Subject: Self-driving carrier for foam target cars

Hello,

We equip proving grounds. Our next customer's site needs a low, flat mobile platform that drives itself along a satellite-guided path and carries a foam dummy car, so that driver-assistance systems can be tested against it. When a test fails, the foam car flies off and the test car drives over the platform. We expect to take 20 a year.

The foam car weighs 100 kg, with its centre of mass 0.7 m above the road. It needs a flat top of at least 1.2 x 0.9 m; we cut its base round low fittings and aerials. Loaded, the platform must reach 60 km/h within 100 m, hold 0.5 g in a bend and turn round in a 10 m lane. If it loses power, radio or its controller, it must stop by itself within 40 m. The site works with 48 V only; allow 5.8 kW continuous for the drives. One charge has to last twenty 500 m runs with slow returns.

A tyre pressing with 15 kN on a 200 x 150 mm patch may stand anywhere on the top or the edges, and the platform must drive on afterwards. Its rigid top may be 160 mm above the road at most. Aerials may stand higher if they bend or are cheap to replace. No edge that a tyre meets may be higher than 45 mm, and no slope steeper than 20 degrees.

It travels on a trailer with a 2.9 x 1.9 m bed and may weigh 300 kg. The track is flat asphalt with steps of up to 5 mm, used in rain and in summer sun.

We can pay about €60,000 each, without the foam car. Your partner shop cuts, welds and machines metal. It has one aluminium welder, and we can fund €5,000 of tooling in all.

Regards

---

**Two machines in one**

The brief asks for a small fast vehicle and for a ramp that a car can drive over. The vehicle weighs about 350 kg with its target, so each wheel carries some 860 N. The ramp takes 15 kN under one tyre. If the wheels had to carry that, each corner's two 6004 bearings, with a static rating of about 10 kN together, would be overloaded. So the wheels must get out of the way.

Actuators could retract them, but they would have to act between the crash and the tyre's arrival. I let springs do it. The body rides 15 mm above the road, and each wheel has 17 mm of upward travel at 49 N/mm. Four wheels give way at 4 x 15 x 49 = 2.9 kN of extra load, and the body then lies on the road with 2 mm of travel left. It slides on 69 acetal pads under the floor and on acetal strips round its edge. One pad alone under 15 kN sees about 25 MPa.

**Outline and height**

The wheels are 100 mm in diameter. With the body grounded, 7 mm remains between tyre and deck. A 120 mm wheel would just pass the height limit with the target on, but it would push every sloping edge 71 mm further out for the same slope.

The deck's top is at 130 mm. Its edges fall over 325 mm at 15.6 degrees. A rectangle would be the obvious plan. I choose a stretched hexagon with a point at each end: a car coming along the travel direction meets the slope at an angle and climbs only 13.6 degrees, and about 0.8 m² of corner is saved. All six corners are 120 degrees, so one corner module serves six times and one side module twice. That suits the price and the single welder, who needs two jigs.

**Deck, frame and skirt**

The frame is a grid of 12 mm 6061 plates, 100 mm high, welded to a 4 mm 5052 floor. Laser-cut plate needs no tooling; the four rails cross the rib under the deck's seam in half laps with 0.2 mm of play, so they locate each other for welding. Posts between the windows stand over the pads.

The largest open bay, around the steering, is 360 x 417 mm. I treat the deck there as two crossing strips as wide as the tyre patch, each with half the load. At 8 mm the worse strip sees about 370 MPa. 6061 yields at 275 and 7075 at about 500, so the deck is 7075. It is split across, so that the front half, about 16 kg, lifts off alone.

A skirt module is a 6 mm 6061 skin on 5 mm ribs, at most 110 mm apart along the straight parts. Between those ribs the tyre's 0.5 MPa bends the skin to 0.5 x 105² / 12 x 6 / 6² = 77 MPa, below the roughly 110 MPa that is left beside a weld. Four M8 bolts and two pins hold each module, so a damaged one can be changed.

**Drive**

At 60 km/h I assume 117 N of air drag and 69 N of rolling drag. The wheels turn at 3,183 rpm. A hub motor would have to make 22 N m inside a 60 mm wide wheel. The motor I can buy needs 82 x 200 mm to make 16 N m, so it lies across the body on the swing arm, with a 32:45 tooth belt to the wheel. Rated torque is 5 x 1.41 x 0.97 = 6.8 N m, or 136 N a wheel against 93 needed. At the peak the two wheels push with 870 N. Less drag, that is 1.95 m/s², and 60 km/h comes after about 71 m.

The rear arm is a fork of two milled 7075 cheeks joined by a bridge. The bearing seats are cut from the inner faces. The bearing in the motor's cheek locates the axle, and the other floats 0.5 mm each way. A casting would be lighter work per piece, but its tooling would never pay at 20 sets a year. The tooling money goes into one mould that vulcanises tyres on both kinds of turned hub.

**Staying level in a bend**

At 0.5 g the target and body give about 430 N m of roll. The springs alone offer 21 kN m/rad, which drops the skirt's side by 17 mm, more than the 15 there is. A square steel bar across each pair of arms adds 770 x ((620/150)² + (680/150)²) = 29 kN m/rad. The drop is then 7 mm. A threaded collar behind each spring sets the ride height for the target. A hydraulic damper lies beside each spring.

**Steering and stopping**

One geared servo turns a bellcrank and two tie rods. With its brakes free, a front wheel rolls round its kingpin and scrubs with about 10 N m; the pair needs 21 of the servo's 22 N m rated, 45 peak. With the brakes on, each wheel is dragged at its 30 mm offset instead. That takes about 21 N m a side, or 42 in all, too near the peak. The controller therefore frees the brakes before it steers at a standstill. Two posts stop the bellcrank 2 degrees past its 20.

The brakes must work without power, so a spring applies the hydraulic unit and a motor releases it. In front, 36 bar on two 12 mm pistons at 0.4 friction gives 480 N at the tyre; 23 bar behind gives 310. Together that is 1,580 N, or 4.5 m/s² laden, and 31 m from 60 km/h. Two relays open the brake release, the contactor and the torque of all three drives if the button, the stop radio or the controller's heartbeat drops out.

**Energy and wiring**

A run with its return takes about 60 Wh by my drag figures, so twenty need 1.2 kWh. Two 48 V, 20 Ah packs hold 1.9. They lie between the axles in folded, welded trays. At the peak each gives about 225 A, within its cells' 300 A and, if both share evenly, its protection's 250. The sharing must be worked out before release.

Motors, inverters, servo, brake unit, radios and receiver are bought, sealed units. The bay around them simply drains. Heavy cables run down the middle; signal leads and hoses pass windows and grommets and cross the arm pivots in free bends. Two satellite antennas, 1,574 mm apart, give heading at a standstill. Each sits under a solid acetal plug that bears a tyre.

**Assembly and service**

The frame is welded, drilled in a jig and painted, and the skirt modules are bolted on. Springs go in, then the four corners, built on the bench and lowered in; pivot pins are slid in from the middle of the frame. Steering, roll bars, electrics and packs follow, and the deck closes it. A new rear tyre means lifting out that corner, the price of a wheel held on both sides.

**Check against the brief**

- Size 2,573 x 1,683 mm on a 2,900 x 1,900 bed: met. Mass 250 kg by estimate, of 300: met, to be weighed.
- Rigid top 140 mm of 160, at the fin's aluminium base, edge 39 mm, skirt slope 15.6 degrees of 20: met. With the target off, the springs lift top and edge by 5 mm. That leaves the edge only 1 mm below its limit of 45, so spring and ride-height tolerances must be added up, and the toe lowered if they exceed it. The rigid fittings on the deck are steps of 10 mm at most. The whips bend; the printed nylon fin will break and is cheap.
- Flat top: 1.3 m long at 0.9 m width, of 1.2: met.
- 60 km/h: met by calculation at 48 V, down to a 94 mm tyre. With 32 teeth on the motor pulley, new tyres need 3,183 x 45 / 32 = 4,476 of the motor's 4,800 rpm, and 94 mm ones 4,762. With 30 teeth new ones would need 4,775, and 1 mm of diameter worn off would leave 59.7 km/h. The larger pulley costs 6 % of the thrust. In proportion, new tyres need 44.8 V and 94 mm ones 47.6, but the packs may sag to 42 at the peak. Whether it still holds 60 km/h then must be read from the motor's curve and tested; if not, it needs a faster winding.
- Run-up about 71 m, stop 31 m plus reaction, for which 9 m or 0.5 s remain: to be tested, above all in the wet, once the delays are added up.
- 0.5 g: the skirt stays clear by calculation; the tyres' grip in the wet is to be tested. Turning: about 8.8 m over the skirt, met for the platform in 10 m; the foam car's corners may sweep wider, and are to be drawn from the buyer's outline and tested.
- 48 V, 5.8 kW: met at a steady 60 km/h, with 186 x 16.7 / 0.97 / 0.87 = 3.7 kW. Both motors at 2.5 kW and 87 % would draw 5.75, still within the limit. Twenty runs: to be tested.
- 15 kN: to be tested. Three places worry me. With the body grounded, only about 4 mm is left between the deck and the drive motors. The deck may sag about as far as the 6 mm above the front roll bar and the 7 mm above the steering encoder's cover, and the corner skin comes close to yield at the inner ends of its short ribs. Sag and stress must be calculated before release; where they are too much, the deck needs another rib and the skin longer ones.
- Rain, and summer heat in the closed bay: to be tested.
- 5 mm steps: cleared at rest on new tyres, with 8 mm under the brake discs and 15 under the body; a 94 mm tyre would leave the discs only 5, so tyres must be changed before that; at speed, in bends and under braking, to be tested. A change of gradient above about 2 % grounds the nose; the buyer must be asked whether the track has any.
- Price: not costed. Parts must be priced against €60,000, mould and jigs against €5,000, and the welder's hours for 20 a year estimated. Laser-cut plate, repeated modules, one mould and bought drives serve it.

design.py (build123d, millimetres) builds the pieces and their assembly, and ends with product, the parts list, where each made piece names the folder of its shop programs. Its other words: bodies: what moves as one, the first standing still; joins: how the copies of a body hold; joints: a tree, each at 0 in the pose drawn; stops: copies that meet at the end of a range; loops: pins that close a linkage; couples: gears, screws, belts and cables; rolls: how it runs on the floor; springs: their two ends; cables: drawn only; order: each copy with the way it comes from, and how far; show: about six seconds of the product at work; along: threaded on before the wire is fixed; carries: the load of its use; yearly: how many are made in a year; spec: the ratings, loads, sizes and flows of such a product; drives: what moves each axis; tools: tool points with their payload. Part 1 of 5:

FILE: design.py
"""Guided soft-target carrier: a flat, armoured platform that drives a foam car at 60 km/h and can be run over.

The nose points to -x and the left side is -y. A wheel corner is laid out in (a, v, z): a from the arm's
pivot toward the nearer tip, v outward from the centre line, z above the road.
"""

import math
from collections import namedtuple
from itertools import groupby

from build123d import *


TAN30, COS30 = math.tan(math.radians(30)), math.cos(math.radians(30))

# Outline: a stretched hexagon with six corners of 120 degrees
TIP = 1300
DECK_HALF = 515
SKIRT = 325
SHOULDER = TIP - (DECK_HALF + 2 * SKIRT) * TAN30
WING = DECK_HALF * TAN30  # a corner module reaches the middle of the diagonal
SEAM = 2

# Heights
CLEARANCE = 15
PAD_T, PAD_D, PAD_SPIGOT = 3, 36, 20
WEAR = 2.5  # screw heads lie so far inside the pads and strips that slide on the road
FLOOR_T = 4
BAY = 100
DECK_T = 8
FLOOR_Z = CLEARANCE + PAD_T
BAY_Z = FLOOR_Z + FLOOR_T
DECK_Z = BAY_Z + BAY
HEIGHT = DECK_Z + DECK_T

# Deck and what stands on it
DECK_R = 130
DECK_SEAM_X = -68
DISC_X, DISC_Y, DISC_D, DISC_H, DISC_HOLE = 787, 87, 108, 6, 90
DISC_SPIGOT = 7
PANEL_X, PANEL_Y = -145, (0, -180)
PANEL_L, PANEL_W, PANEL_T = 205, 145, 4
PANEL_SCREWS = [(x, y) for x in (-92, 60) for y in (-62, 62)]  # all in the front half, which lifts off with both panels
GASKET_T = 1
DISH_AT = (15, 32)
DISH_D, DISH_RIM, DISH_BODY, DISH_DEPTH, DISH_WALL = 86, 2, 72, 29, 2
SWITCH_HOLE = 22.5  # IEC 60947-5-1 panel hole
SHELF_T, SHELF_R, SHELF_W, SHELF_FRONT, SHELF_DROP = 5, 6.5, 92, 38, 32  # the bracket under each dish
SHELF_Z, SHELF_SCREW_Y, SHELF_SCREW_Z = 104, 38, 87
HANDLE_X, HANDLE_Y = 410, 150  # plugged threads for screw-in handles
SLOT_W = 28
SLOTS = [(-10, 280, -372), (0, 238, -447)]  # from x, to x, at y
WHIPS = [(258, -405), (258, -447)]
WHIP_H = 144
FIN_AT = (512, -456)
FIN_BASE_L, FIN_BASE_W, FIN_BASE_H = 120, 70, 10
FIN_ROWS = [(0, 0, 62, 37), (8, 1, 61, 36), (22, 5, 55, 32), (40, 13, 43, 24), (56, 20, 30, 16), (63, 23, 21, 11), (66, 24, 11, 6)]  # height, middle, half length, half width
FIN_WALL = 2.5
FIN_SCREW_X = 32
TROUGH = (-30, 296, -470, -354)
TROUGH_H, TROUGH_FLOOR = 20, 4
TROUGH_Z = DECK_Z - TROUGH_H
TROUGH_SCREWS = [(-20, -398), (-20, -455), (130, -410)]
FOLDED_AT = [(x0 + 24, y) for x0, _, y in SLOTS]
FIN_SOCKET = (SLOTS[1][0] + 60, SLOTS[1][2] - 7)
CHARGE_AT, CHARGE_D = (SLOTS[0][1] - 30, SLOTS[0][2]), 16

# Skirt modules
SKIN_T = 6
SKIN_TOP, TOE_TOP = 124, 33  # the skin's underside at the deck and at the toe
FALL = (SKIN_TOP - TOE_TOP) / SKIRT
HIP_R = 380
HIP_SLOPE = math.atan(FALL * COS30)
HIP_HALF = math.asin(math.sin(math.atan(FALL)) / 2)  # half the bend across a hip
HIP_SAG = HIP_R * (1 / math.cos(HIP_HALF) - 1) / math.sin(HIP_SLOPE)
TOE_OUT, TOE_W, TOE_R = SKIRT + 1, 30, 100
STRIP_T, STRIP_SETBACK = 8, 4
SKIRT_Z = CLEARANCE + STRIP_T
RIB_T, RIB_PITCH = 5, 110
FAN_TURN, FAN_START = 20, 130  # a rib on each side of a hip
BACK_TOP, BACK_SNIPE = 120, 6
WING_BACK, SIDE_BACK = 172, 200  # middle of a pair of bolts, from the corner and from the middle of a side
BACK_TO_SEAM, BACK_TO_HIP = 124, 166  # from there to a back plate's ends
HIP_START = 12  # of a hip rib's lower edge, from the corner
HIP_TONGUE = RIB_T * COS30 - 2 * (WING_BACK - BACK_TO_HIP)  # where the rib meets both back plates
BOLT_PITCH, BOLT_Z, PIN_Z = 110, 95, 45
SIDE_HALF = SHOULDER - WING - SEAM / 2

# Frame
PLATE = 12
FRAME_HALF = 507
FRAME_IN = FRAME_HALF - PLATE
FLOOR_HALF = 518  # its ledge backs the pads under the walls
BULKHEAD_X, SPINE_X, END_RIB_X = 328, 475, 700
RAIL_Y = (90, 345)
SLOT_RIB_Y, SLOT_RIB_PADS = -410, (30, 125, 220)  # under the strip between the antenna slots
WINDOW_Z, WINDOW_R = (40, 98), 12
LAP_PLAY = 0.2
LIFT_X, LIFT_SIDE, LIFT_H = 365, 30, 40
PIVOT_ACCESS, AERIAL_HOLE = 20, (740, 80, 12)
GROMMET_HOLE = 44
DRAIN_D = 10
HOSE_CLIP_X, HOSE_CLIP_Z, HOSE_CLIP_REACH, HOSE_D = 455, 78, 12, 6
SIDE_SCREWS, BOW_SCREWS = (-560, -435, -290, -110, 110, 290, 435, 560), (-225, -105, 105, 225)
BULKHEAD_SCREWS, RAIL_SCREWS, END_RIB_SCREWS = (-245, 0, 245), (-110, -30), (0,)
SIDE_PADS, BOW_PADS = (-560, -BULKHEAD_X, -110, 110, BULKHEAD_X, 560), (-150, 150)
RAIL_PADS, BULKHEAD_PADS, END_RIB_PADS, SPINE_PADS = (-190, DECK_SEAM_X, 62, 187), [side * y for side in (-1, 1) for y in RAIL_Y], (-60, 60), (485, 585)
LUG_PADS, FRONT_WELL_PADS, REAR_WELL_PADS = (425,), (560, END_RIB_X), (600, END_RIB_X)

# Wheel corners
PIVOT_X, PIVOT_Z, PIVOT_D = 450, 40, 16
ARM = 150
WHEEL_D, WHEEL_W, RIM_D = 100, 60, 86
AXLE_Z = WHEEL_D / 2
TRACK = 620  # between the rear wheels, and between the kingpins
HALF_TRACK = TRACK / 2
ARM_IN, ARM_OUT = 222, 392
ARM_MID = (ARM_IN + ARM_OUT) / 2
BUSH_D, BUSH_L, BUSH_FLANGE = 18, 17, 1
SHIM_T, END_PLAY = 0.5, 0.1  # shims are chosen to suit the lugs as welded
LUG_IN = ARM_IN - BUSH_FLANGE - END_PLAY - SHIM_T - PLATE
LUG_OUT = ARM_OUT + BUSH_FLANGE + END_PLAY + SHIM_T
LUG_END = 18
PIN_END, PIN_FLOAT = 4, 0.4
ROOT_R, ARM_UNDER = 15, 34
LEVER, LEVER_Z = (-10, 15), (52, 104)
BUMP, DROOP = 6.5, 3.8  # degrees: 17 up and 10 down at the wheel
DROOP_PAD = (40, 60, 8)  # from a, to a, thick
AXLE_D, NUT_D, SHOULDER_D = 20, 16, 27
NUT_H, AXLE_STAND = 16, 19  # DIN 985 M16 x 1.5, and how far an axle stands past the face that its nut clamps
WHEEL_BEARING = (20, 42, 12)  # 6004
KINGPIN_BEARING = (12, 32, 10)  # 6201
AXLE_SPACER = 8
LIP, LIP_D = 2.5, 36  # the shoulder behind a wheel bearing
BEARING_FLOAT = 0.5  # each way, of the bearing in a brake cheek; the one in the motor cheek locates the axle
FRONT_SEAT = WHEEL_BEARING[1] - 0.03  # P7, for outer rings that turn with an aluminium hub
BOSS_D, BOSS_H = 62, 12
BRAKE_D, BRAKE_T, BRAKE_SPIGOT, BRAKE_PCD = 84, 5, 2, 52
CALIPER_W, CALIPER_R, CALIPER_GAP = 30.5, (32, 56), 15
CALIPER_SCREWS = [(47, -16), (47, 16)]
PISTON_R, PISTON_TURN, PISTON_BOSS = 37, 12, (18, 11.5)
CALIPER_PORT, CALIPER_PORT_DEPTH = (58, 0, 7), 10
BANJO_D, BANJO_T, BANJO_L, BANJO_BOLT_L = 11, 8, 24, 16

# Spring, damper and anti-roll bar
SPRING_V, SPRING_Z = 282, 92
SPRING_D, SPRING_WIRE, SPRING_COILS, SPRING_FITTED, SPRING_FREE = 52, 10, 3.3, 76, 80
CUP_D, CUP_T, CUP_PIN, NOSE_D, NOSE_L = 48, 5, 12, 31, 8
CUP_SOCKET, CUP_GAP = 16, 3  # the cup rocks on a ball, with its back so far off the lever
CUP_BALL, CUP_PIN_FIT, CUP_PIN_L = CUP_SOCKET - 0.1, CUP_PIN + 0.04, 10
COLLAR_T = 10
POST_D, POST_THREAD, POST_L = 20, 38, 69
BUFFER_D, BUFFER_H = 20, 15
SPRING_END = LEVER[0] - CUP_GAP - CUP_T
SPRING_START = SPRING_END - SPRING_FITTED
BULKHEAD_A = BULKHEAD_X + PLATE / 2 - PIVOT_X
Eye = namedtuple("Eye", "bore ball ball_w d w")
TIE_EYE, DAMPER_EYE = Eye(8, 15.88, 12, 22, 9), Eye(10, 19.05, 14, 26, 10.5)  # ISO 12240-4 series K
DAMPER_V, DAMPER_Z, DAMPER_L, DAMPER_D, DAMPER_ROD = 328, 96, 100, 28, 8
DAMPER_FOOT, DAMPER_HEX, DAMPER_FLANGE, DAMPER_NECK, DAMPER_THREAD = 20, 22, 5, 3, 13  # the stud under each eye, from its M12 foot up to its M10 nut
DAMPER_SEAT = DAMPER_Z - DAMPER_EYE.ball_w / 2 - DAMPER_NECK - DAMPER_FLANGE
DAMPER_TAP, DAMPER_NOTCH, DAMPER_BLOCK = DAMPER_FOOT + 3, 34, 35
ROLL_BAR, ROLL_PAD_L, ROLL_PAD_W, ROLL_FILLET, ROLL_SCREWS = 12, 64, 22, 10, (-22, 22)
ROLL_V = ARM_IN + ROLL_PAD_W / 2
ROLL_NOTCH = (24, 100)  # in the lugs: so far from the pivot, down to that height

# Rear drive
CHEEK = 20
BRIDGE_A = sum(LEVER) / 2
BRIDGE_SCREW_Z, BRIDGE_DOWEL_Z = (62, 90), 76
MOTOR_D, MOTOR_L, MOTOR_Z = 82, 200, 70
MOTOR_SPIGOT, MOTOR_PCD, MOTOR_SHAFT, MOTOR_SLIDE = 50, 70, 19, 4
MOTOR_SPIGOT_L, MOTOR_SEAT, MOTOR_SHAFT_L = 9, 10, 43
JACK_TURN, JACK_FACE, JACK_Z, JACK_L = 55, 47, 5.5, 25  # the screw that tensions the belt: degrees from the belt, and its face from the motor's axis
BELT_PITCH, BELT_TEETH, BELT_W, BELT_V = 5, 70, 25, 261.5
BELT_BACK, BELT_LAND, BELT_TOOTH = 1.17, 0.57, [(0.58, 1.94), (1.07, 1.6), (1.44, 0.97), (1.8, 0)]
MOTOR_TEETH, WHEEL_TEETH = 32, 45  # 60 km/h down to a 94 mm tyre
BELT_CENTRES = 78.06  # of a 350 belt on these pulleys
MOTOR_PR, WHEEL_PR = (n * BELT_PITCH / (2 * math.pi) for n in (MOTOR_TEETH, WHEEL_TEETH))
BELT_LEAN = math.asin((MOTOR_PR - WHEEL_PR) / BELT_CENTRES)
BELT_RUN = BELT_CENTRES * math.cos(BELT_LEAN)
BELT_DIP = math.asin((MOTOR_Z - AXLE_Z) / BELT_CENTRES)
BELT_WAY = (math.cos(BELT_DIP), 0, -math.sin(BELT_DIP))
MOTOR_A = ARM - BELT_CENTRES * math.cos(BELT_DIP)
GUARD_R, GUARD_WALL, GUARD_W, GUARD_FOOT, GUARD_SCREWS = (29.5, 38.5), 2, 35, 4, (-37, 124.2)
SKID_WALL, SKID_SIDE, SKID_W, SKID_RAMP, SKID_SCREWS = 3, 1.5, 37, (8, 20), [(24, -37), (134.2, -6)]
REAR_WHEEL_V = HALF_TRACK - WHEEL_W / 2
AXLE_COLLAR = 4
AXLE_ENDS = (ARM_IN + LIP - AXLE_STAND, ARM_OUT - LIP + AXLE_STAND)
AXLE_KEYS = (BELT_V - 1, HALF_TRACK + 10)
REAR_WELL_V, REAR_WELL_X = 192, 580

# Front corner and steering
KINGPIN_PLATE_T, KINGPIN_PLATE_W, KINGPIN_PLATE_L = 14, 42, 76
KNUCKLE_HALF = 16
HEAD_V = (232, 278)
KINGPIN_SCREWS = [(x, y) for x in (-66, -44) for y in (-11.5, 11.5)]
KINGPIN_DOWEL = (-55, 0)
STUB_BUTT = 22
HUB_RECESS_D, HUB_RECESS = 78, 22.5
SPACER_L = WHEEL_W + BOSS_H - BRAKE_SPIGOT - HUB_RECESS - LIP - 2 * WHEEL_BEARING[2]
BRACKET_V, BRACKET_T = WHEEL_W + BOSS_H + BRAKE_T + CALIPER_GAP, 8
BRACKET_KEY_V = 89
STEER_ARM, CRANK_ARM = (70, 16), (70, 12.5)
BALL_Z, ROD_END_L, ROD_END_GRIP = 68, 36, 13
BALL_W = TIE_EYE.ball_w
TIE_L = HALF_TRACK + STEER_ARM[1] - CRANK_ARM[1]
STEER, STEER_SPARE = 20, 2
SERVO_X = -(PIVOT_X + ARM)
GEARBOX, GEARBOX_TOP, SERVO_FOOT, SERVO_L, SERVO_SHAFT = 80, 70, 112, 190, 15
SERVO_SCREWS = [(x, y) for x in (-28, 6) for y in (-30, 30)]
CRANK_Z, CRANK_T, CRANK_HALF = 77, 16, 18
CRANK_EAR, CRANK_SLIT, PINCH_X = 21.5, 1.5, -13.5
RING_Z, RING_H, RING_SCREW = CRANK_Z + CRANK_T + 1, 18, 14  # the encoder stands clear of the bellcrank
STOP_PLATE_T, STOP_POST_D, STOP_POST_AT = 5, 10, 36
RING_D, READER_X, READER = 41, -38, (25, 35, 10)
COVER_WALL, COVER_GAP, COVER_ROOF = 2, 0.5, 4

# Electrics
HEAVY_Z, SIGNAL_Z, HOSE_Z = 78, 48, 88
FOOT, FOOT_T, FLANGE_T = 16, 4, 5
PACK_X, PACK_Y = 163, sum(RAIL_Y) / 2
PACK_L, PACK_W, PACK_H, PACK_T, PACK_END_T = 290, 176, 80, 2, 6
PACK_LID_H, PACK_PLAY, MAT_T = 18, 0.3, 2
PACK_PORT_Y, PACK_PORT_Z, PACK_VENT_Y, PLUG_L = 45, 64, 72, 30
PACK_SCREW_Y, PACK_SCREW_DROP = 40, 12
STRAP_X, STRAP_W, STRAP_HALF, STRAP_STUD = 90, 30, 117, 107
MODULE_L, BMS_L = 232, 20
Pole = namedtuple("Pole", "y keys")
PLUS_POLE, MINUS_POLE = POLES = Pole(-PACK_PORT_Y, 2), Pole(PACK_PORT_Y, 3)  # two keys and three: neither plug enters the other pole's socket
SOCKET_D, SOCKET_FLAT, SOCKET_THREAD, DATA_D = 20, 9, 12, 12
TAB_T, TAB_W, TAB_HOLE, TAB_END = 8, 14, 21, 28  # a power socket's tail; hole and end are measured from its flange
LINK_T, LINK_W, LINK_PITCH = 2, 14, 19
CASE_WALL, CASE_FLOOR, CASE_R, CASE_SCREW, LID_T = 6, 15, 14, 5, 4
SEAL_W, SEAL_T, SEAL_SEAT = 3.5, 3, 2  # closed-cell EPDM foam, squeezed by a third
POWER_AT, POWER_CASE = (165, 0), (200, 146, 85)
CONTACTOR_X, CONTACTOR_STUD, FUSES_X = -18, 13, -64
# The plus bar lies on the contactor's output stud, high and well ahead of the minus bar, so that no lug reaches over the other pole
Bar = namedtuple("Bar", "x post_y post_h")
MINUS_BAR, PLUS_BAR = Bar(52, 28, 20), Bar(CONTACTOR_X + CONTACTOR_STUD, 54, 45)
BAR_L, BAR_W, BAR_T = 128, 20, 5
MINUS_IN, PLUS_IN, MINUS_OUT, PLUS_OUT = (33, 71), (0, 88), (MINUS_BAR.post_y, 66), (PLUS_BAR.post_y, 88)  # glands: y, and z above the road
POWER_AUX = [(-46, 12), (-25, 12), (0, 20), (25, 12), (46, 12)]  # y and gland of charge socket, steering servo, brake chopper, converter and coils
CONTROL_AT, CONTROL_CASE = (-198, PACK_Y), (170, 130, 50)
CONTROL_GLANDS = (-61, -39, -17, 17, 39, 61)
BOARD_Z, BOARD_T = 42, 1.6
BOARD_L, BOARD_W, BOARD_R, BOARD_X = 74, 112, 11, 39
BOARD_HOLES = [(x, y) for x in (-30, 30) for y in (-49, 49)]
BOARD_PLUG_Y = 37  # the rows of upright sockets, inside the screws
# Cased units on the floor: middle, turn, length over the feet, width, height
Unit = namedtuple("Unit", "at turn l w h")
INVERTER_X, INVERTER_POST, INVERTER_PLUG = 392, 15, 36
INVERTERS = [Unit((INVERTER_X, side * 108), side * 90, 180, 96, 44) for side in (-1, 1)]
BRAKE_UNIT = Unit((-230, -15), 0, 120, 100, 76)
RELEASE_X = -32  # its hand release, under a plug in the deck
IMU = Unit((-116, -36), 90, 80, 50, 32)
RECEIVER = Unit((-198, 423), 0, 170, 110, 38)
RADIO, STOP_RADIO = (Unit((-198, y), 0, 160, 56, 38) for y in (-455, -388))
CHOPPER = Unit((158, -454), 0, 310, 62, 40)
CONVERTER = Unit((60, 423), 0, 160, 110, 40)
BACKUP = Unit((-235, -255), 90, 140, 110, 50)
UNITS = [BRAKE_UNIT, *INVERTERS, IMU, RECEIVER, RADIO, STOP_RADIO, CHOPPER, CONVERTER, BACKUP]
PORT_L = 12
OUTER_WAY = 445
GROMMETS = {-1: [(-OUTER_WAY, HEAVY_Z), (55, 58), (157, 58), (OUTER_WAY, HEAVY_Z)], 1: [(y, HEAVY_Z) for y in (-OUTER_WAY, -39, 39, 126, OUTER_WAY)]}

# Standard parts
PITCH = {3: 0.5, 4: 0.7, 5: 0.8, 6: 1, 8: 1.25, 10: 1.5, 12: 1.75}
CLEAR = {3: 3.4, 4: 4.5, 5: 5.5, 6: 6.6, 8: 9, 10: 11, 12: 13.5}
CAP_HEAD = {3: 5.5, 4: 7, 5: 8.5, 6: 10, 8: 13, 10: 16}
SUNK_HEAD = 2.24  # ISO 10642, times the thread
FINE = 1.5  # pitch of axle nuts, spring posts and glands
LEAD_IN = 0.5
TIGHT, FREE = -0.03, 0.02  # reamers for a dowel that is pressed in, and for one that slides

BASE = (Align.CENTER, Align.CENTER, Align.MIN)
HANG = (Align.CENTER, Align.CENTER, Align.MAX)
UP, DOWN = (0, 0, 1), (0, 0, -1)
END, MID, OUT, IN = (1, 0, 0), (-1, 0, 0), (0, 1, 0), (0, -1, 0)

# kind: drill, ream, tap (blind), thread (tapped through) or gland (tapped through, fine); sink: the mouth of a countersink; point: it ends in the drill's point
Bore = namedtuple("Bore", "at along d depth kind sink point", defaults=("drill", 0, False))


def bore(holes):
    """Cuts these holes in the piece that is being built."""
    for (d, depth, kind, sink, point), same in groupby(holes, lambda h: h[2:]):
        with Locations(*[Plane(h.at, z_dir=h.along) for h in same]):
            Cylinder(d / 2, depth, align=BASE, mode=Mode.SUBTRACT)
            if kind == "tap":
                Cylinder((d - PITCH[d]) / 2, depth + 3 * PITCH[d], align=BASE, mode=Mode.SUBTRACT)
            if point:
                with Locations((0, 0, depth)):
                    Cone(d / 2, 0, 0.3 * d, align=BASE, mode=Mode.SUBTRACT)
            if sink:
                Cone(sink / 2, d / 2, (sink - d) / 2, align=BASE, mode=Mode.SUBTRACT)


def sunk(points, z, thread, depth):
    """Countersunk holes for ISO 10642 screws, from the top face at z."""
    return [Bore((x, y, z), DOWN, CLEAR[thread], depth, "drill", SUNK_HEAD * thread) for x, y in points]


def skid_holes(points, depth):
    """Countersunk from the face that slides on the road, at z = 0, so deep that the M5 heads stay clear of it."""
    return [Bore((x, y, 0), UP, CLEAR[5], depth, "drill", SUNK_HEAD * 5 + 2 * WEAR) for x, y in points]


def round_off(sketch, corners):
    """Fillets the corner that is nearest to each (x, y, radius), in the sketch that is being drawn."""
    for x, y, radius in corners:
        fillet(sketch.vertices().sort_by_distance((x, y, 0))[0], radius)


def turned(*points, mode=Mode.ADD):
    """Revolves the half section (radius, z) about z, in the piece that is being built."""
    revolve(Face(Wire.make_polygon([(r, 0, z) for r, z in points])), Axis.Z, mode=mode)


def hex_face(across, z):
    return Face(Wire.make_polygon([(*polar(across / 2 / COS30, turn), z) for turn in range(0, 360, 60)]))


def hex_prism(across, z, height):
    extrude(hex_face(across, z), amount=height, dir=UP)


def hexagon(half):
    """The six corners of the outline that is twice half wide, from the tail round by the right side."""
    shoulder = SHOULDER + (half - DECK_HALF) * TAN30
    tip = shoulder + half * TAN30
    return [(tip, 0), (shoulder, half), (-shoulder, half), (-tip, 0), (-shoulder, -half), (shoulder, -half)]


def polar(r, degrees):
    return r * math.cos(math.radians(degrees)), r * math.sin(math.radians(degrees))


def on(place, x, y, z=0):
    return tuple((place * Pos(x, y, z)).position)


def facing(at, z_dir, x_dir=None):
    return Plane(at, x_dir=x_dir, z_dir=z_dir).location


# Where things stand. A hip has x outward; a wall has y outward from the deck's edge; a corner is (end, side).
HIPS = [Pos(x, y) * Rot(0, 0, 60 * k) for k, (x, y) in enumerate(hexagon(DECK_HALF))]
WALLS = [Pos((a.position + b.position) / 2) * Rot(0, 0, 60 * k - 60) for k, (a, b) in enumerate(zip(HIPS, HIPS[1:] + HIPS[:1]))]
SIDES, BOWS = (1, 4), (0, 2, 3, 5)
HALVES = [SHOULDER if k in SIDES else WING for k in range(6)]
WALL_Y = FRAME_HALF - PLATE / 2 - DECK_HALF
BACK_Y = FRAME_HALF + PLATE - DECK_HALF
# Two pairs of bolts to a module; the locating pins lie under the first
WING_BACKS = [place for k in range(6) for place in (WALLS[k] * Pos(HALVES[k] - WING_BACK, 0), WALLS[k - 1] * Pos(WING_BACK - HALVES[k - 1], 0))]
BACKS = WING_BACKS + [WALLS[k] * Pos(x, 0) for k in SIDES for x in (SIDE_BACK, -SIDE_BACK)]
REAR, FRONT = [(1, -1), (1, 1)], [(-1, -1), (-1, 1)]
CORNERS = REAR + FRONT


def spot(corner, a, v, z):
    return corner[0] * (PIVOT_X + a), corner[1] * v, z


def way(corner, a, v, z):
    return corner[0] * a, corner[1] * v, z


def seat(corner, at, z_dir, x_dir=END):
    return facing(spot(corner, *at), way(corner, *z_dir), way(corner, *x_dir))


def on_belt(along, across=0):
    """(a, z) of a point measured from the motor's axis toward the rear axle."""
    return MOTOR_A + along * BELT_WAY[0] - across * BELT_WAY[2], MOTOR_Z + along * BELT_WAY[2] + across * BELT_WAY[0]


def stand(unit):
    return Pos(*unit.at, BAY_Z) * Rot(0, 0, unit.turn)


def feet(length, width):
    return [(x * (length - FOOT) / 2, y * (width - FOOT) / 2) for x in (-1, 1) for y in (-1, 1)]


POWER, CONTROL = Pos(*POWER_AT, BAY_Z), Pos(*CONTROL_AT, BAY_Z) * Rot(0, 0, 90)
SERVO = Pos(SERVO_X, 0) * Rot(0, 0, 180)
PACKS = [Pos(PACK_X, side * PACK_Y, BAY_Z + MAT_T) for side in (-1, 1)]
PANELS = [Pos(PANEL_X, y, HEIGHT + GASKET_T) for y in PANEL_Y]
DISCS = [(-DISC_X, DISC_Y), (DISC_X, DISC_Y)]
STUDS = [on(stand(u), *p)[:2] for u in UNITS for p in feet(u.l, u.w)]
STUDS += [on(place, *p)[:2] for place, (l, w, _) in ((POWER, POWER_CASE), (CONTROL, CONTROL_CASE)) for p in feet(l + 2 * FOOT, w)]
STUDS += [on(SERVO, *p)[:2] for p in feet(SERVO_FOOT, SERVO_FOOT)]
STRAP_STUDS = [on(pack, x, y)[:2] for pack in PACKS for x in (-STRAP_X, STRAP_X) for y in (-STRAP_STUD, STRAP_STUD)]
# Under a tyre the frame slides on pads, each screwed into a wall or rib at a post between its windows
PADS = [on(WALLS[k], x, WALL_Y)[:2] for k in range(6) for x in (SIDE_PADS if k in SIDES else BOW_PADS)]
PADS += [(x, side * y) for side in (-1, 1) for y in RAIL_Y for x in RAIL_PADS] + [(x, 0) for x in SPINE_PADS] + [(x, SLOT_RIB_Y) for x in SLOT_RIB_PADS]
PADS += [(end * x, y) for end in (-1, 1) for x, row in ((BULKHEAD_X, BULKHEAD_PADS), (END_RIB_X, END_RIB_PADS)) for y in row]
PADS += [(end * x, side * (v + PLATE / 2)) for end, side in CORNERS
         for v, row in ((LUG_IN, LUG_PADS), (LUG_OUT, LUG_PADS), (REAR_WELL_V, REAR_WELL_PADS) if end > 0 else (LUG_IN, FRONT_WELL_PADS)) for x in row]
LIFTS = [(end * LIFT_X, side * (FRAME_IN - LIFT_SIDE / 2)) for end, side in CORNERS]
DECK_PLUGS = [(end * HANDLE_X, side * HANDLE_Y) for end, side in CORNERS] + [on(stand(BRAKE_UNIT), RELEASE_X, 0)[:2]]
SWITCH_AT = [on(panel, *DISH_AT)[:2] for panel in PANELS]
DRAINS = [(x, y) for x in (-305, -45) for y in (-423, -PACK_Y, 0, PACK_Y, 423)] + [(x, 0) for x in (-780, -365, 780)]
DECK_SCREWS = [on(WALLS[k], x, WALL_Y)[:2] for k in range(6) for x in (SIDE_SCREWS if k in SIDES else BOW_SCREWS)]
DECK_SCREWS += [(end * x, y) for end in (-1, 1) for x, row in ((BULKHEAD_X, BULKHEAD_SCREWS), (END_RIB_X, END_RIB_SCREWS)) for y in row]
DECK_SCREWS += [(x, side * y) for side in (-1, 1) for y in RAIL_Y for x in RAIL_SCREWS]


# ---------------------------------------------------------------- deck and its fittings


def deck_holes(end):
    """The jig-drilled holes of the front (-1) or rear (1) half."""
    mine = lambda points: [p for p in points if (p[0] - DECK_SEAM_X) * end > 0]
    holes = sunk(mine(DECK_SCREWS), DECK_T, 6, DECK_T) + sunk(mine(TROUGH_SCREWS), DECK_T, 5, DECK_T) + sunk(mine(LIFTS), DECK_T, 12, DECK_T)
    holes += [Bore((x, y, DECK_T), DOWN, 8, DECK_T, "thread") for x, y in mine(DECK_PLUGS)]
    holes += [Bore((x, y, DECK_T), DOWN, CLEAR[5], DECK_T) for x, y in mine([(FIN_AT[0] + side * FIN_SCREW_X, FIN_AT[1]) for side in (-1, 1)])]
    return holes + [Bore((x, y, DECK_T), DOWN, 4, DECK_T, "thread") for x, y in mine([on(panel, *p)[:2] for panel in PANELS for p in PANEL_SCREWS])]


def make_deck(end):
    with BuildPart() as deck:
        with BuildSketch() as plan:
            Polygon(*hexagon(DECK_HALF - SEAM / 2), align=None)
            fillet(plan.vertices(), DECK_R)
            with Locations((DECK_SEAM_X - end * (TIP - SEAM / 4), 0)):
                Rectangle(2 * TIP, 2 * TIP, mode=Mode.SUBTRACT)
            with Locations((end * DISC_X, DISC_Y)):
                Circle(DISC_HOLE / 2, mode=Mode.SUBTRACT)
            if end < 0:
                with Locations(*SWITCH_AT):
                    Circle(DISH_BODY / 2 + 2, mode=Mode.SUBTRACT)
            else:
                for x0, x1, y in SLOTS:
                    with Locations(((x0 + x1) / 2, y)):
                        RectangleRounded(x1 - x0, SLOT_W, 7, mode=Mode.SUBTRACT)
                with Locations(*WHIPS):
                    Circle(CLEAR[10] / 2, mode=Mode.SUBTRACT)
        extrude(amount=DECK_T)
        bore(deck_holes(end))
    return deck.part


def make_front_deck():
    return make_deck(-1)


def make_rear_deck():
    return make_deck(1)


RADOME_HOLES = sunk([(0, 0)], DISC_H, 8, DISC_H + DISC_SPIGOT)


def make_radome():
    """A solid plug that bears a tyre over a positioning antenna; its screw draws the antenna up against the deck."""
    spigot = DISC_HOLE / 2 - 0.3
    with BuildPart() as radome:
        turned((0, -DISC_SPIGOT), (spigot - LEAD_IN, -DISC_SPIGOT), (spigot, LEAD_IN - DISC_SPIGOT), (spigot, 0), (DISC_D / 2, 0), (DISC_D / 2, 2), (DISC_D / 2 - 6, DISC_H), (0, DISC_H))
        bore(RADOME_HOLES)
    return radome.part


PANEL_HOLES = sunk(PANEL_SCREWS, PANEL_T, 4, PANEL_T)


def make_switch_panel():
    with BuildPart() as panel:
        with BuildSketch():
            RectangleRounded(PANEL_L, PANEL_W, 3)
            with Locations(DISH_AT):
                Circle(DISH_BODY / 2 + 0.2, mode=Mode.SUBTRACT)
        extrude(amount=PANEL_T)
        bore(PANEL_HOLES)
    return panel.part


def make_panel_gasket():
    """Beds the panel on the deck. It is no seal: the bay below drains, and each unit in it is sealed."""
    with BuildPart() as gasket:
        with BuildSketch():
            RectangleRounded(PANEL_L - 2, PANEL_W - 2, 3)
            with Locations(DISH_AT):
                Circle(DISH_BODY / 2 + 2, mode=Mode.SUBTRACT)
            with Locations(*PANEL_SCREWS):
                Circle(CLEAR[5] / 2, mode=Mode.SUBTRACT)
        extrude(amount=GASKET_T)
    return gasket.part


def make_switch_dish():
    """A tyre bridges its rim, 12 above the stop button and 15 above the main switch. It is open below, and lifts off the switch with the deck."""
    r, bore_r = DISH_BODY / 2, DISH_BODY / 2 - DISH_WALL
    with BuildPart() as dish:
        turned((bore_r, -DISH_DEPTH), (r - LEAD_IN, -DISH_DEPTH), (r, LEAD_IN - DISH_DEPTH), (r, 0), (DISH_D / 2, 0), (DISH_D / 2, 0.5), (DISH_D / 2 - 3, DISH_RIM), (bore_r + DISH_RIM, DISH_RIM), (bore_r, 0))
    return dish.part


SHELF_BACK = DECK_SEAM_X - PLATE / 2 - PANEL_X - DISH_AT[0]
SHELF_HOLES = [Bore((SHELF_BACK, side * SHELF_SCREW_Y, SHELF_SCREW_Z - SHELF_Z), MID, CLEAR[5], SHELF_T) for side in (-1, 1)]


def make_switch_bracket():
    """Holds a switch on the seam rib, where it is wired before the deck goes on. It bears 1400 N on the switch."""
    inside = (SHELF_BACK - SHELF_T, -SHELF_T)
    with BuildPart() as bracket:
        with BuildSketch(Plane.XZ) as angle:
            Polygon((-SHELF_FRONT, 0), (-SHELF_FRONT, -SHELF_T), inside, (inside[0], -SHELF_DROP), (SHELF_BACK, -SHELF_DROP), (SHELF_BACK, 0), align=None)
            round_off(angle, [(*inside, SHELF_R), (SHELF_BACK, 0, SHELF_R + SHELF_T)])
        extrude(amount=SHELF_W / 2, both=True)
        bore([Bore((0, 0, 0), DOWN, SWITCH_HOLE, SHELF_T), *SHELF_HOLES])
    return bracket.part


TROUGH_HOLES = [Bore((x, y, TROUGH_H), DOWN, 5, 14, "tap") for x, y in TROUGH_SCREWS]
TROUGH_HOLES += [Bore((x, y, TROUGH_H), DOWN, CLEAR[10], TROUGH_H) for x, y in WHIPS]
TROUGH_HOLES += [Bore((x, y, TROUGH_FLOOR), DOWN, CLEAR[6], TROUGH_FLOOR) for x, y in (*FOLDED_AT, FIN_SOCKET)]
TROUGH_HOLES += [Bore((*CHARGE_AT, TROUGH_FLOOR), DOWN, CHARGE_D + 0.5, TROUGH_FLOOR)]
TROUGH_HOLES += [Bore(((x0 + x1) / 2, y, TROUGH_FLOOR), DOWN, CLEAR[6], TROUGH_FLOOR) for x0, x1, y in SLOTS]  # drains


def make_antenna_trough():
    x0, x1, y0, y1 = TROUGH
    with BuildPart() as trough:
        with BuildSketch():
            with Locations(((x0 + x1) / 2, (y0 + y1) / 2)):
                RectangleRounded(x1 - x0, y1 - y0, 6)
        extrude(amount=TROUGH_H)
        with BuildSketch(Plane.XY.offset(TROUGH_FLOOR)):
            for start, stop, y in SLOTS:
                with Locations(((start + stop) / 2, y)):
                    RectangleRounded(stop - start, SLOT_W, 7)
        extrude(amount=TROUGH_H, mode=Mode.SUBTRACT)
        bore(TROUGH_HOLES)
    return trough.part


def make_fin():
    with BuildPart() as fin:
        for z, x, a, b in FIN_ROWS:
            with BuildSketch(Plane.XY.offset(z)):
                with Locations((x, 0)):
                    Ellipse(a, b)
        loft()
        for z, x, a, b in FIN_ROWS[:-1]:  # the hollow
            with BuildSketch(Plane.XY.offset(z - 1)):
                with Locations((x, 0)):
                    Ellipse(a - 2 * FIN_WALL, b - 1.4 * FIN_WALL)
        loft(mode=Mode.SUBTRACT)
    return fin.part


FIN_BASE_HOLES = [Bore((x, 0, FIN_BASE_H), DOWN, 5, FIN_BASE_H, "thread") for x in (-FIN_SCREW_X, FIN_SCREW_X)]
FIN_GROOVE, FIN_GROOVE_L, FIN_GROOVE_AT = 4.5, 70, (-40, 10)


def make_fin_base():
    with BuildPart() as base:
        with BuildSketch():
            Ellipse(FIN_BASE_L / 2, FIN_BASE_W / 2)
        extrude(amount=FIN_BASE_H)
        with BuildSketch(Plane.XY.offset(FIN_BASE_H - FIN_GROOVE)):  # the lead's way out
            with Locations(FIN_GROOVE_AT):
                SlotOverall(FIN_GROOVE_L, FIN_GROOVE)
        extrude(amount=FIN_GROOVE, mode=Mode.SUBTRACT)
        bore(FIN_BASE_HOLES)
    return base.part


# ---------------------------------------------------------------- skirt modules

HIP_PLANE = Plane((0, 0, SKIN_TOP), x_dir=(0, 1, 0), z_dir=(math.cos(HIP_SLOPE), 0, -math.sin(HIP_SLOPE)))


def wing_point(side, along, out):
    """In a corner module: so far along a wing from the corner, and so far out from the deck's edge."""
    return out * COS30 - along / 2, side * (along * COS30 + out / 2)


def wing_band(inner, outer):
    reach = WING - SEAM / 2
    return [wing_point(-1, reach, outer), (outer / COS30, 0), wing_point(1, reach, outer), wing_point(1, reach, inner), (inner / COS30, 0), wing_point(-1, reach, inner)]


def make_corner_skin():
    """One sheet, rolled across its hip."""
    wide, drop = TIP / 2, TIP / 2 * math.tan(HIP_HALF)
    with BuildPart() as under:
        with BuildSketch(HIP_PLANE) as roof:
            Polygon((0, 0), (-wide, -drop), (-wide, -2 * drop), (wide, -2 * drop), (wide, -drop), align=None)
            fillet(roof.vertices().sort_by(Axis.Y)[-1], HIP_R)
        extrude(amount=wide, both=True)
        with BuildSketch(Plane.XY.offset(TOE_TOP)):
            Polygon(*wing_band(-SKIRT / 2, 1.2 * SKIRT), align=None)
        extrude(amount=SKIN_TOP - TOE_TOP, mode=Mode.INTERSECT)
    slopes = under.faces().filter_by(lambda f: 0.5 < f.normal_at().Z < 0.99)
    with BuildPart() as skin:
        add(Solid.thicken(Shell(slopes), SKIN_T))
    return skin.part


SLOPE_W = math.hypot(SKIRT, SKIN_TOP - TOE_TOP)
SLOPE = Pos(0, 0, SKIN_TOP) * Rot(-math.degrees(math.atan(FALL)), 0, 0)


def make_side_skin():
    with BuildPart() as skin:
        Box(2 * SIDE_HALF, SLOPE_W, SKIN_T, align=(Align.CENTER, Align.MIN, Align.MIN))
    return skin.part


def make_rib(start, notch, under, holes):
    """A wedge under the skin, notched for the toe bar. Its lower edge stays off the road, level with the floor."""
    toe = notch + 13
    with BuildPart() as rib:
        with BuildSketch():
            Polygon((start, FLOOR_Z), (notch - 2 * STRIP_T, FLOOR_Z), (notch, SKIRT_Z), (notch, TOE_TOP), (toe, TOE_TOP), (toe, under(toe)), (start, under(start)), align=None)
            for x, d in holes:
                with Locations((x, (under(x) + FLOOR_Z) / 2)):
                    Circle(d / 2, mode=Mode.SUBTRACT)
        extrude(amount=RIB_T)
    return rib.part


def make_wedge_rib():
    return make_rib(BACK_Y, TOE_OUT - TOE_W, lambda x: SKIN_TOP - FALL * x, [(55, 44), (125, 32)])


def make_hip_rib():
    """Its tongue passes over the floor's ledge, and is welded into the vee between the two back plates."""
    notch = (TOE_OUT - TOE_W) / COS30 - (TOE_R - TOE_W) * (1 / COS30 - 1) - 0.1
    under = lambda x: SKIN_TOP - (x + HIP_SAG) * math.tan(HIP_SLOPE)
    wedge = make_rib(HIP_START, notch, under, [(65, 44), (140, 32)])
    with BuildPart() as rib:
        add(wedge)
        with BuildSketch():
            Polygon((HIP_TONGUE, SKIRT_Z), (HIP_START, SKIRT_Z), (HIP_START, under(HIP_START)), (HIP_TONGUE, under(HIP_TONGUE)), align=None)
        extrude(amount=RIB_T)
    return rib.part


def make_fan_rib():
    along, across = polar(1, 30 - FAN_TURN)
    out = lambda x: x * along + RIB_T / 2 * across
    return make_rib(FAN_START, (TOE_OUT - TOE_W - out(0)) / along, lambda x: SKIN_TOP - FALL * out(x), [(175, 26)])


def bolt_pairs(*middles):
    return [x + side * BOLT_PITCH / 2 for x in middles for side in (-1, 1)]


def back_holes(bolts, pins=()):
    holes = [Bore((x, BOLT_Z, PLATE), DOWN, 8, PLATE, "thread") for x in bolts]
    return holes + [Bore((x, PIN_Z, PLATE), DOWN, 10 + TIGHT, PLATE, "ream", 10 + 2 * LEAD_IN) for x in pins]


WING_BOLTS, SIDE_BOLTS = bolt_pairs(0), bolt_pairs(-SIDE_BACK, SIDE_BACK)
BACK_HOLES, PLAIN_BACK_HOLES = back_holes(WING_BOLTS, WING_BOLTS), back_holes(WING_BOLTS)
SIDE_BACK_HOLES = back_holes(SIDE_BOLTS, bolt_pairs(SIDE_BACK))


def make_back(start, stop, bolts, holes):
    """Carries the ribs' inner ends, and holds a module to the frame. Its top corners clear the welds under the skin."""
    with BuildPart() as plate:
        with BuildSketch() as outline:
            with Locations((start, SKIRT_Z)):
                Rectangle(stop - start, BACK_TOP - SKIRT_Z, align=(Align.MIN, Align.MIN))
            chamfer(outline.vertices().group_by(Axis.Y)[-1], BACK_SNIPE)
            with Locations(*[(x, (BOLT_Z + PIN_Z) / 2) for x in bolts]):
                SlotOverall(76, 20, mode=Mode.SUBTRACT)
        extrude(amount=PLATE)
        bore(holes)
    return plate.part


def make_back_plate():
    return make_back(-BACK_TO_SEAM, BACK_TO_HIP, WING_BOLTS, BACK_HOLES)


def make_plain_back_plate():
    """For a corner module's other wing, which has no pins."""
    return make_back(-BACK_TO_HIP, BACK_TO_SEAM, WING_BOLTS, PLAIN_BACK_HOLES)


def make_side_back_plate():
    """One plate behind all the ribs of a side module."""
    return make_back(-SIDE_BACK - BACK_TO_SEAM, SIDE_BACK + BACK_TO_SEAM, SIDE_BOLTS, SIDE_BACK_HOLES)


TOE_T = TOE_TOP - SKIRT_Z
STRIP_OUT = TOE_OUT - TOE_W / 2 - STRIP_SETBACK / 2
CORNER_STRIP_SCREWS = [wing_point(side, along, STRIP_OUT) for side in (-1, 1) for along in (-100, 90, 225)]  # so close that the acetal stays flat when the sun warms it
SIDE_STRIP_SCREWS = [(x, STRIP_OUT) for x in (-255, -45, 45, 255)]


def toe_holes(points):
    return [Bore((x, y, 0), UP, 5, TOE_T, "thread") for x, y in points]


def make_corner_band(setback, thick, holes):
    with BuildPart() as band:
        with BuildSketch() as plan:
            Polygon(*wing_band(TOE_OUT - TOE_W, TOE_OUT - setback), align=None)
            inner, outer = plan.vertices().sort_by(Axis.X)[-2:]
            fillet(outer, TOE_R - setback)
            fillet(plan.vertices().sort_by_distance(inner)[0], TOE_R - TOE_W)
        extrude(amount=thick)
        bore(holes)
    return band.part


def make_side_band(setback, thick, holes):
    with BuildPart() as band:
        with Locations((0, TOE_OUT - TOE_W, 0)):
            Box(2 * SIDE_HALF, TOE_W - setback, thick, align=(Align.CENTER, Align.MIN, Align.MIN))
        bore(holes)
    return band.part


def make_corner_toe_bar():
    return make_corner_band(0, TOE_T, toe_holes(CORNER_STRIP_SCREWS))


def make_side_toe_bar():
    return make_side_band(0, TOE_T, toe_holes(SIDE_STRIP_SCREWS))


def make_corner_wear_strip():
    return make_corner_band(STRIP_SETBACK, STRIP_T, skid_holes(CORNER_STRIP_SCREWS, STRIP_T))


def make_side_wear_strip():
    return make_side_band(STRIP_SETBACK, STRIP_T, skid_holes(SIDE_STRIP_SCREWS, STRIP_T))


# ---------------------------------------------------------------- frame

REAR_WELL = [(50, 216), (218, 216), (218, 362), (190, 410), (63, 410)]
FRONT_WELL = [(70, 230), (241, 230), (241, 335), (158, 479), (48, 479), (48, 300), (70, 275)]  # at full lock, with its disc off, the hub slides off its stub and tips out
PAD_TAP = 13
FLOOR_HOLES = [Bore((x, y, FLOOR_T), DOWN, 5, FLOOR_T) for x, y in STUDS + STRAP_STUDS]


def make_floor():
    with BuildPart() as floor:
        with BuildSketch():
            Polygon(*hexagon(FLOOR_HALF), align=None)
            with Locations(*PADS):
                Circle(PAD_SPIGOT / 2 + 0.2, mode=Mode.SUBTRACT)
            with Locations(*DRAINS):
                Circle(DRAIN_D / 2, mode=Mode.SUBTRACT)
        extrude(amount=FLOOR_T)
        for corner in CORNERS:
            with BuildSketch() as well:
                Polygon(*[spot(corner, a, v, 0)[:2] for a, v in (REAR_WELL if corner in REAR else FRONT_WELL)[:: corner[0] * corner[1]]], align=None)
                fillet(well.vertices(), 8)
            extrude(amount=FLOOR_T, dir=UP, mode=Mode.SUBTRACT)
        bore(FLOOR_HOLES)
    return floor.part


def wall_holes(half, screws):
    """Drill and reamer reach the pivot lugs through a side wall, and a pivot pin comes out the same way."""
    backs = [half - WING_BACK, WING_BACK - half] + ([SIDE_BACK, -SIDE_BACK] if half == SHOULDER else [])
    holes = [Bore((x, 0, BAY), DOWN, 6, 14, "tap") for x in screws]
    holes += [Bore((x + s * BOLT_PITCH / 2, PLATE / 2, BOLT_Z - BAY_Z), IN, CLEAR[8], PLATE) for x in backs for s in (-1, 1)]
    holes += [Bore((x, 0, 0), UP, 5, PAD_TAP, "tap") for x in (SIDE_PADS if half == SHOULDER else BOW_PADS)]
    if half == SHOULDER:
        holes += [Bore((s * HOSE_CLIP_X, PLATE / 2, HOSE_CLIP_Z - BAY_Z), IN, 5, PLATE, "thread") for s in (-1, 1)]
        holes += [Bore((s * PIVOT_X, PLATE / 2, PIVOT_Z - BAY_Z), IN, PIVOT_ACCESS, PLATE) for s in (-1, 1)]
    return holes + [Bore((x + s * BOLT_PITCH / 2, PLATE / 2, PIN_Z - BAY_Z), IN, 10.2, PLATE, "drill", 11.2) for x in backs[::2] for s in (-1, 1)]


def make_wall(half, screws):
    """Flat bar, mitred at both ends."""
    reach, mitre = half + WALL_Y * TAN30, PLATE / 2 * TAN30
    with BuildPart() as wall:
        with BuildSketch():
            Polygon((mitre - reach, -PLATE / 2), (reach - mitre, -PLATE / 2), (reach + mitre, PLATE / 2), (-reach - mitre, PLATE / 2), align=None)
        extrude(amount=BAY)
        bore(wall_holes(half, screws))
    return wall.part


def make_side_wall():
    return make_wall(SHOULDER, SIDE_SCREWS)


def make_bow_wall():
    return make_wall(WING, BOW_SCREWS)


def deck_taps(places):
    return [Bore((x, DECK_Z, PLATE / 2), IN, 6, 14, "tap") for x in places]


def pad_taps(places):
    return [Bore((x, BAY_Z, PLATE / 2), OUT, 5, PAD_TAP, "tap") for x in places]


def make_web(start, stop, windows=(), notches=(), rounds=(), holes=(), top=DECK_Z):
    """An upright plate of the frame: x along it, y above the road. windows: (from, to) or (from, to, top); notches: (from, to, bottom, top); rounds: (x, y, diameter)."""
    with BuildPart() as web:
        with BuildSketch():
            with Locations((start, BAY_Z)):
                Rectangle(stop - start, top - BAY_Z, align=Align.MIN)
            for x0, x1, *low in windows:
                with Locations((x0, WINDOW_Z[0])):
                    RectangleRounded(x1 - x0, min([WINDOW_Z[1], *low]) - WINDOW_Z[0], WINDOW_R, align=Align.MIN, mode=Mode.SUBTRACT)
            for x0, x1, y0, y1 in notches:
                with Locations((x0, y0)):
                    Rectangle(x1 - x0, y1 - y0, align=Align.MIN, mode=Mode.SUBTRACT)
            for x, y, d in rounds:
                with Locations((x, y)):
                    Circle(d / 2, mode=Mode.SUBTRACT)
        extrude(amount=PLATE)
        bore(holes)
    return web.part


def lap(x, upper):
    """Half of a cross lap."""
    return x - (PLATE + LAP_PLAY) / 2, x + (PLATE + LAP_PLAY) / 2, BAY_Z + upper * BAY / 2, DECK_Z - (not upper) * BAY / 2


BULKHEAD_HOLES = deck_taps(BULKHEAD_SCREWS) + pad_taps(BULKHEAD_PADS) + [Bore((side * SPRING_V, SPRING_Z, PLATE), DOWN, CLEAR[10], PLATE) for side in (-1, 1)]
RAIL_HOLES = deck_taps(RAIL_SCREWS) + pad_taps(RAIL_PADS)
SEAM_RIB_HOLES = [Bore((y + side * SHELF_SCREW_Y, SHELF_SCREW_Z, 0), UP, 5, PLATE, "thread") for _, y in SWITCH_AT for side in (-1, 1)]
END_RIB_HOLES = deck_taps(END_RIB_SCREWS) + pad_taps(END_RIB_PADS)
LUG_HOLES = [Bore((PIVOT_X, PIVOT_Z, PLATE), DOWN, PIVOT_D, PLATE, "ream", PIVOT_D + 2 * LEAD_IN)] + pad_taps(LUG_PADS)
FRONT_WELL_HOLES, REAR_WELL_HOLES, SPINE_HOLES = LUG_HOLES + pad_taps(FRONT_WELL_PADS), pad_taps(REAR_WELL_PADS), pad_taps(SPINE_PADS)

ROLL_GAP = (PIVOT_X - ROLL_NOTCH[0], PIVOT_X + ROLL_NOTCH[0], ROLL_NOTCH[1], DECK_Z)
BAY_START = BULKHEAD_X + PLATE / 2


def bow_x(v):
    """Where the inside of a bow wall is, at v from the centre line."""
    return hexagon(FRAME_IN)[0][0] - v * TAN30


def make_bulkhead(end):
    return make_web(-FRAME_IN, FRAME_IN, rounds=[(y, z, GROMMET_HOLE) for y, z in GROMMETS[end]], holes=BULKHEAD_HOLES)


def make_front_bulkhead():
    return make_bulkhead(-1)


def make_rear_bulkhead():
    return make_bulkhead(1)


def make_rail():
    reach = BULKHEAD_X - PLATE / 2
    return make_web(-reach, reach, [(-310, -200), (-180, -86), (-52, 50), (75, 175), (200, 300)], [lap(DECK_SEAM_X, True)], holes=RAIL_HOLES)


def make_seam_rib():
    """It is solid behind the switch brackets and where the slot rib meets it."""
    windows = [(-483, SLOT_RIB_Y - 14), (SLOT_RIB_Y + 14, -365), (-290, -200), (-70, 70, SHELF_Z - SHELF_DROP), (145, 290), (365, 483)]
    return make_web(-FRAME_IN, FRAME_IN, windows, [lap(side * y, False) for side in (-1, 1) for y in RAIL_Y], holes=SEAM_RIB_HOLES)


SLOT_RIB_HOLES = pad_taps(SLOT_RIB_PADS)


def make_slot_rib():
    """Carries the strip of deck between the antenna slots, through the solid middle of the trough. Its notches pass a whip's lead and the key for the skirt bolts."""
    notches = [(x - width / 2, x + width / 2, bottom, DECK_Z) for x, width, bottom in ((WHIPS[0][0], 28, 66), (SIDE_BACK - BOLT_PITCH / 2, 14, 88))]
    return make_web(DECK_SEAM_X + PLATE / 2, BULKHEAD_X - PLATE / 2, [(-50, 10, 84)], notches, holes=SLOT_RIB_HOLES, top=TROUGH_Z)


def make_pivot_lug():
    return make_web(BAY_START, PIVOT_X + LUG_END, notches=[ROLL_GAP], holes=LUG_HOLES)


def make_front_well_wall():
    """Keeps the wheel's spray off the steering gear."""
    tie_rod = (PIVOT_X + ARM + 40, PIVOT_X + ARM + 88, 44, DECK_Z)
    return make_web(BAY_START, bow_x(LUG_IN + PLATE), notches=[tie_rod, ROLL_GAP], rounds=[AERIAL_HOLE], holes=FRONT_WELL_HOLES)


def make_rear_well_wall():
    return make_web(REAR_WELL_X, bow_x(REAR_WELL_V + PLATE), rounds=[AERIAL_HOLE], holes=REAR_WELL_HOLES)


def make_spine():
    return make_web(SPINE_X, END_RIB_X - PLATE / 2, [(495, 572), (597, 674)], holes=SPINE_HOLES)


def make_end_rib(reach):
    return make_web(-reach, reach, [(-170, -70), (-50, 50), (70, 170)], holes=END_RIB_HOLES)


def make_nose_rib():
    return make_end_rib(LUG_IN)


def make_tail_rib():
    return make_end_rib(REAR_WELL_V)


LIFT_HOLES = [Bore((0, 0, LIFT_H), DOWN, 12, 24, "tap", 13)]
DAMPER_BLOCK_HOLES = [Bore((BRIDGE_A - DAMPER_L - BULKHEAD_A - DAMPER_BLOCK / 2, 0, LIFT_H), DOWN, 12, DAMPER_TAP, "tap")]


def make_block(side, holes):
    with BuildPart() as block:
        Box(side, side, LIFT_H, align=BASE)
        bore(holes)
    return block.part


def make_lifting_block():
    """Takes a long-shank M12 eye through the deck, in place of the flush screw."""
    return make_block(LIFT_SIDE, LIFT_HOLES)


def make_damper_block():
    return make_block(DAMPER_BLOCK, DAMPER_BLOCK_HOLES)


PAD_H = PAD_T + FLOOR_T - 0.2
PAD_HOLES = skid_holes([(0, 0)], PAD_H)


def make_ground_pad():
    """Its spigot takes the road's drag into the floor."""
    r, spigot = PAD_D / 2, PAD_SPIGOT / 2
    with BuildPart() as pad:
        turned((0, 0), (r - 2, 0), (r, 2), (r, PAD_T), (spigot, PAD_T), (spigot, PAD_H - LEAD_IN), (spigot - LEAD_IN, PAD_H), (0, PAD_H))
        bore(PAD_HOLES)
    return pad.part


def make_droop_pad():
    with BuildPart() as pad:
        Box(DROOP_PAD[1] - DROOP_PAD[0], CHEEK, DROOP_PAD[2], align=BASE)
    return pad.part


# ---------------------------------------------------------------- suspension

CLIP_T, CLIP_GROOVE, CLIP_SLOT = 1, 15.2, 1.1  # DIN 471 16 x 1
PIN_L = LUG_OUT + PLATE - LUG_IN + 2 * (PIN_END + PIN_FLOAT)
PIN_RUN = PIVOT_D - 0.05


def make_pivot_pin():
    r, groove = PIN_RUN / 2, PIN_END - CLIP_SLOT
    end = [(0, 0), (r - 1, 0), (r, 1), (r, groove), (CLIP_GROOVE / 2, groove), (CLIP_GROOVE / 2, PIN_END), (r, PIN_END)]
    with BuildPart() as pin:
        turned(*end, *[(x, PIN_L - z) for x, z in end[::-1]])
    return pin.part


def make_spring():
    """405 N/mm with ground ends: 560 N at the wheel as drawn, 1300 N when the body is down on the road."""
    with BuildPart() as spring:
        Cylinder(SPRING_D / 2, SPRING_FITTED, align=BASE)
        Cylinder(SPRING_D / 2 - SPRING_WIRE, SPRING_FITTED, align=BASE, mode=Mode.SUBTRACT)
    return spring.part


def spring_nose(z, rim=SPRING_D):
    return [(rim / 2, z), (NOSE_D / 2, z), (NOSE_D / 2, z + NOSE_L - 1.5), (NOSE_D / 2 - 1.5, z + NOSE_L)]


def make_spring_pivot():
    """Pressed into the lever up to its head, a half ball whose centre lies in the lever's face."""
    r = CUP_PIN_FIT / 2
    with BuildPart() as pivot:
        Sphere(CUP_BALL / 2, arc_size1=0, align=BASE)
        turned((0, -CUP_PIN_L), (r - LEAD_IN, -CUP_PIN_L), (r, LEAD_IN - CUP_PIN_L), (r, 0), (0, 0))
    return pivot.part


GREASE_POCKET = Bore((0, 0, 0), UP, 3, 7)


def make_spring_cup():
    """Its greased socket rocks on the pivot, so it stays square to the spring while the lever swings. Its nose meets the bump stop."""
    with BuildPart() as cup:
        turned((0, 0), (CUP_D / 2 - LEAD_IN, 0), (CUP_D / 2, LEAD_IN), *spring_nose(CUP_T, CUP_D), (0, CUP_T + NOSE_L))
        with Locations((0, 0, -CUP_GAP)):
            Sphere(CUP_SOCKET / 2, mode=Mode.SUBTRACT)
        bore([GREASE_POCKET])
    return cup.part


COLLAR_HOLES = [Bore((*polar(SPRING_D / 2, turn), COLLAR_T / 2), (*polar(-1, turn), 0), 6, 8, point=True) for turn in range(0, 360, 60)]


def make_spring_collar():
    """Wound along the post with a tommy bar to set the ride height."""
    with BuildPart() as collar:
        turned((POST_D / 2, 0), (SPRING_D / 2 - LEAD_IN, 0), (SPRING_D / 2, LEAD_IN), *spring_nose(COLLAR_T), (POST_D / 2, COLLAR_T + NOSE_L))
        bore(COLLAR_HOLES)
    return collar.part


POST_NECK = 17
POST_HOLES = [Bore((0, 0, 0), UP, 10, 20, "tap"), Bore((0, 0, POST_L), DOWN, 6, 12, "tap")]


def make_spring_post():
    r, neck = POST_D / 2, POST_NECK / 2
    with BuildPart() as post:
        turned((0, 0), (r - 1, 0), (r, 1), (r, POST_THREAD + 6), (neck, POST_THREAD + 6 + r - neck), (neck, POST_L - LEAD_IN), (neck - LEAD_IN, POST_L), (0, POST_L))
        bore(POST_HOLES)
    return post.part


DAMPER_RELIEF = (3, 9.5)  # width, diameter
DAMPER_SHOULDER = DAMPER_FLANGE + DAMPER_NECK
DAMPER_STUD_TOP = DAMPER_SHOULDER + DAMPER_EYE.ball_w + DAMPER_THREAD


def make_damper_stud():
    """z = 0 on its seat. The hexagon spreads the foot's 25 kN over the aluminium at 82 MPa, and stays down under the 38 N m of the damper's blow-off.

    The ball sits on a plain shank, clamped steel on steel, so no thread is bent.
    """
    relief, flat, pin = DAMPER_RELIEF[1] / 2, DAMPER_HEX / 2, DAMPER_EYE.bore / 2 - 0.01
    with BuildPart() as stud:
        hex_prism(DAMPER_HEX, -DAMPER_FOOT, DAMPER_FOOT + DAMPER_STUD_TOP)
        turned((0, -DAMPER_FOOT), (5, -DAMPER_FOOT), (6, 1 - DAMPER_FOOT), (6, -DAMPER_RELIEF[0]), (relief, -DAMPER_RELIEF[0]), (relief, 0), (flat + 2, 0), (flat + 2, DAMPER_FLANGE - 1.5), (flat - LEAD_IN, DAMPER_FLANGE),
               (8, DAMPER_FLANGE), (6.5, DAMPER_SHOULDER), (pin, DAMPER_SHOULDER), (pin, DAMPER_STUD_TOP - 1), (pin - 1, DAMPER_STUD_TOP), (0, DAMPER_STUD_TOP), mode=Mode.INTERSECT)
    return stud.part


ROLL_BAR_HOLES = sunk([(a, side * ROLL_V) for side in (-1, 1) for a in ROLL_SCREWS], ROLL_BAR, 8, ROLL_BAR)
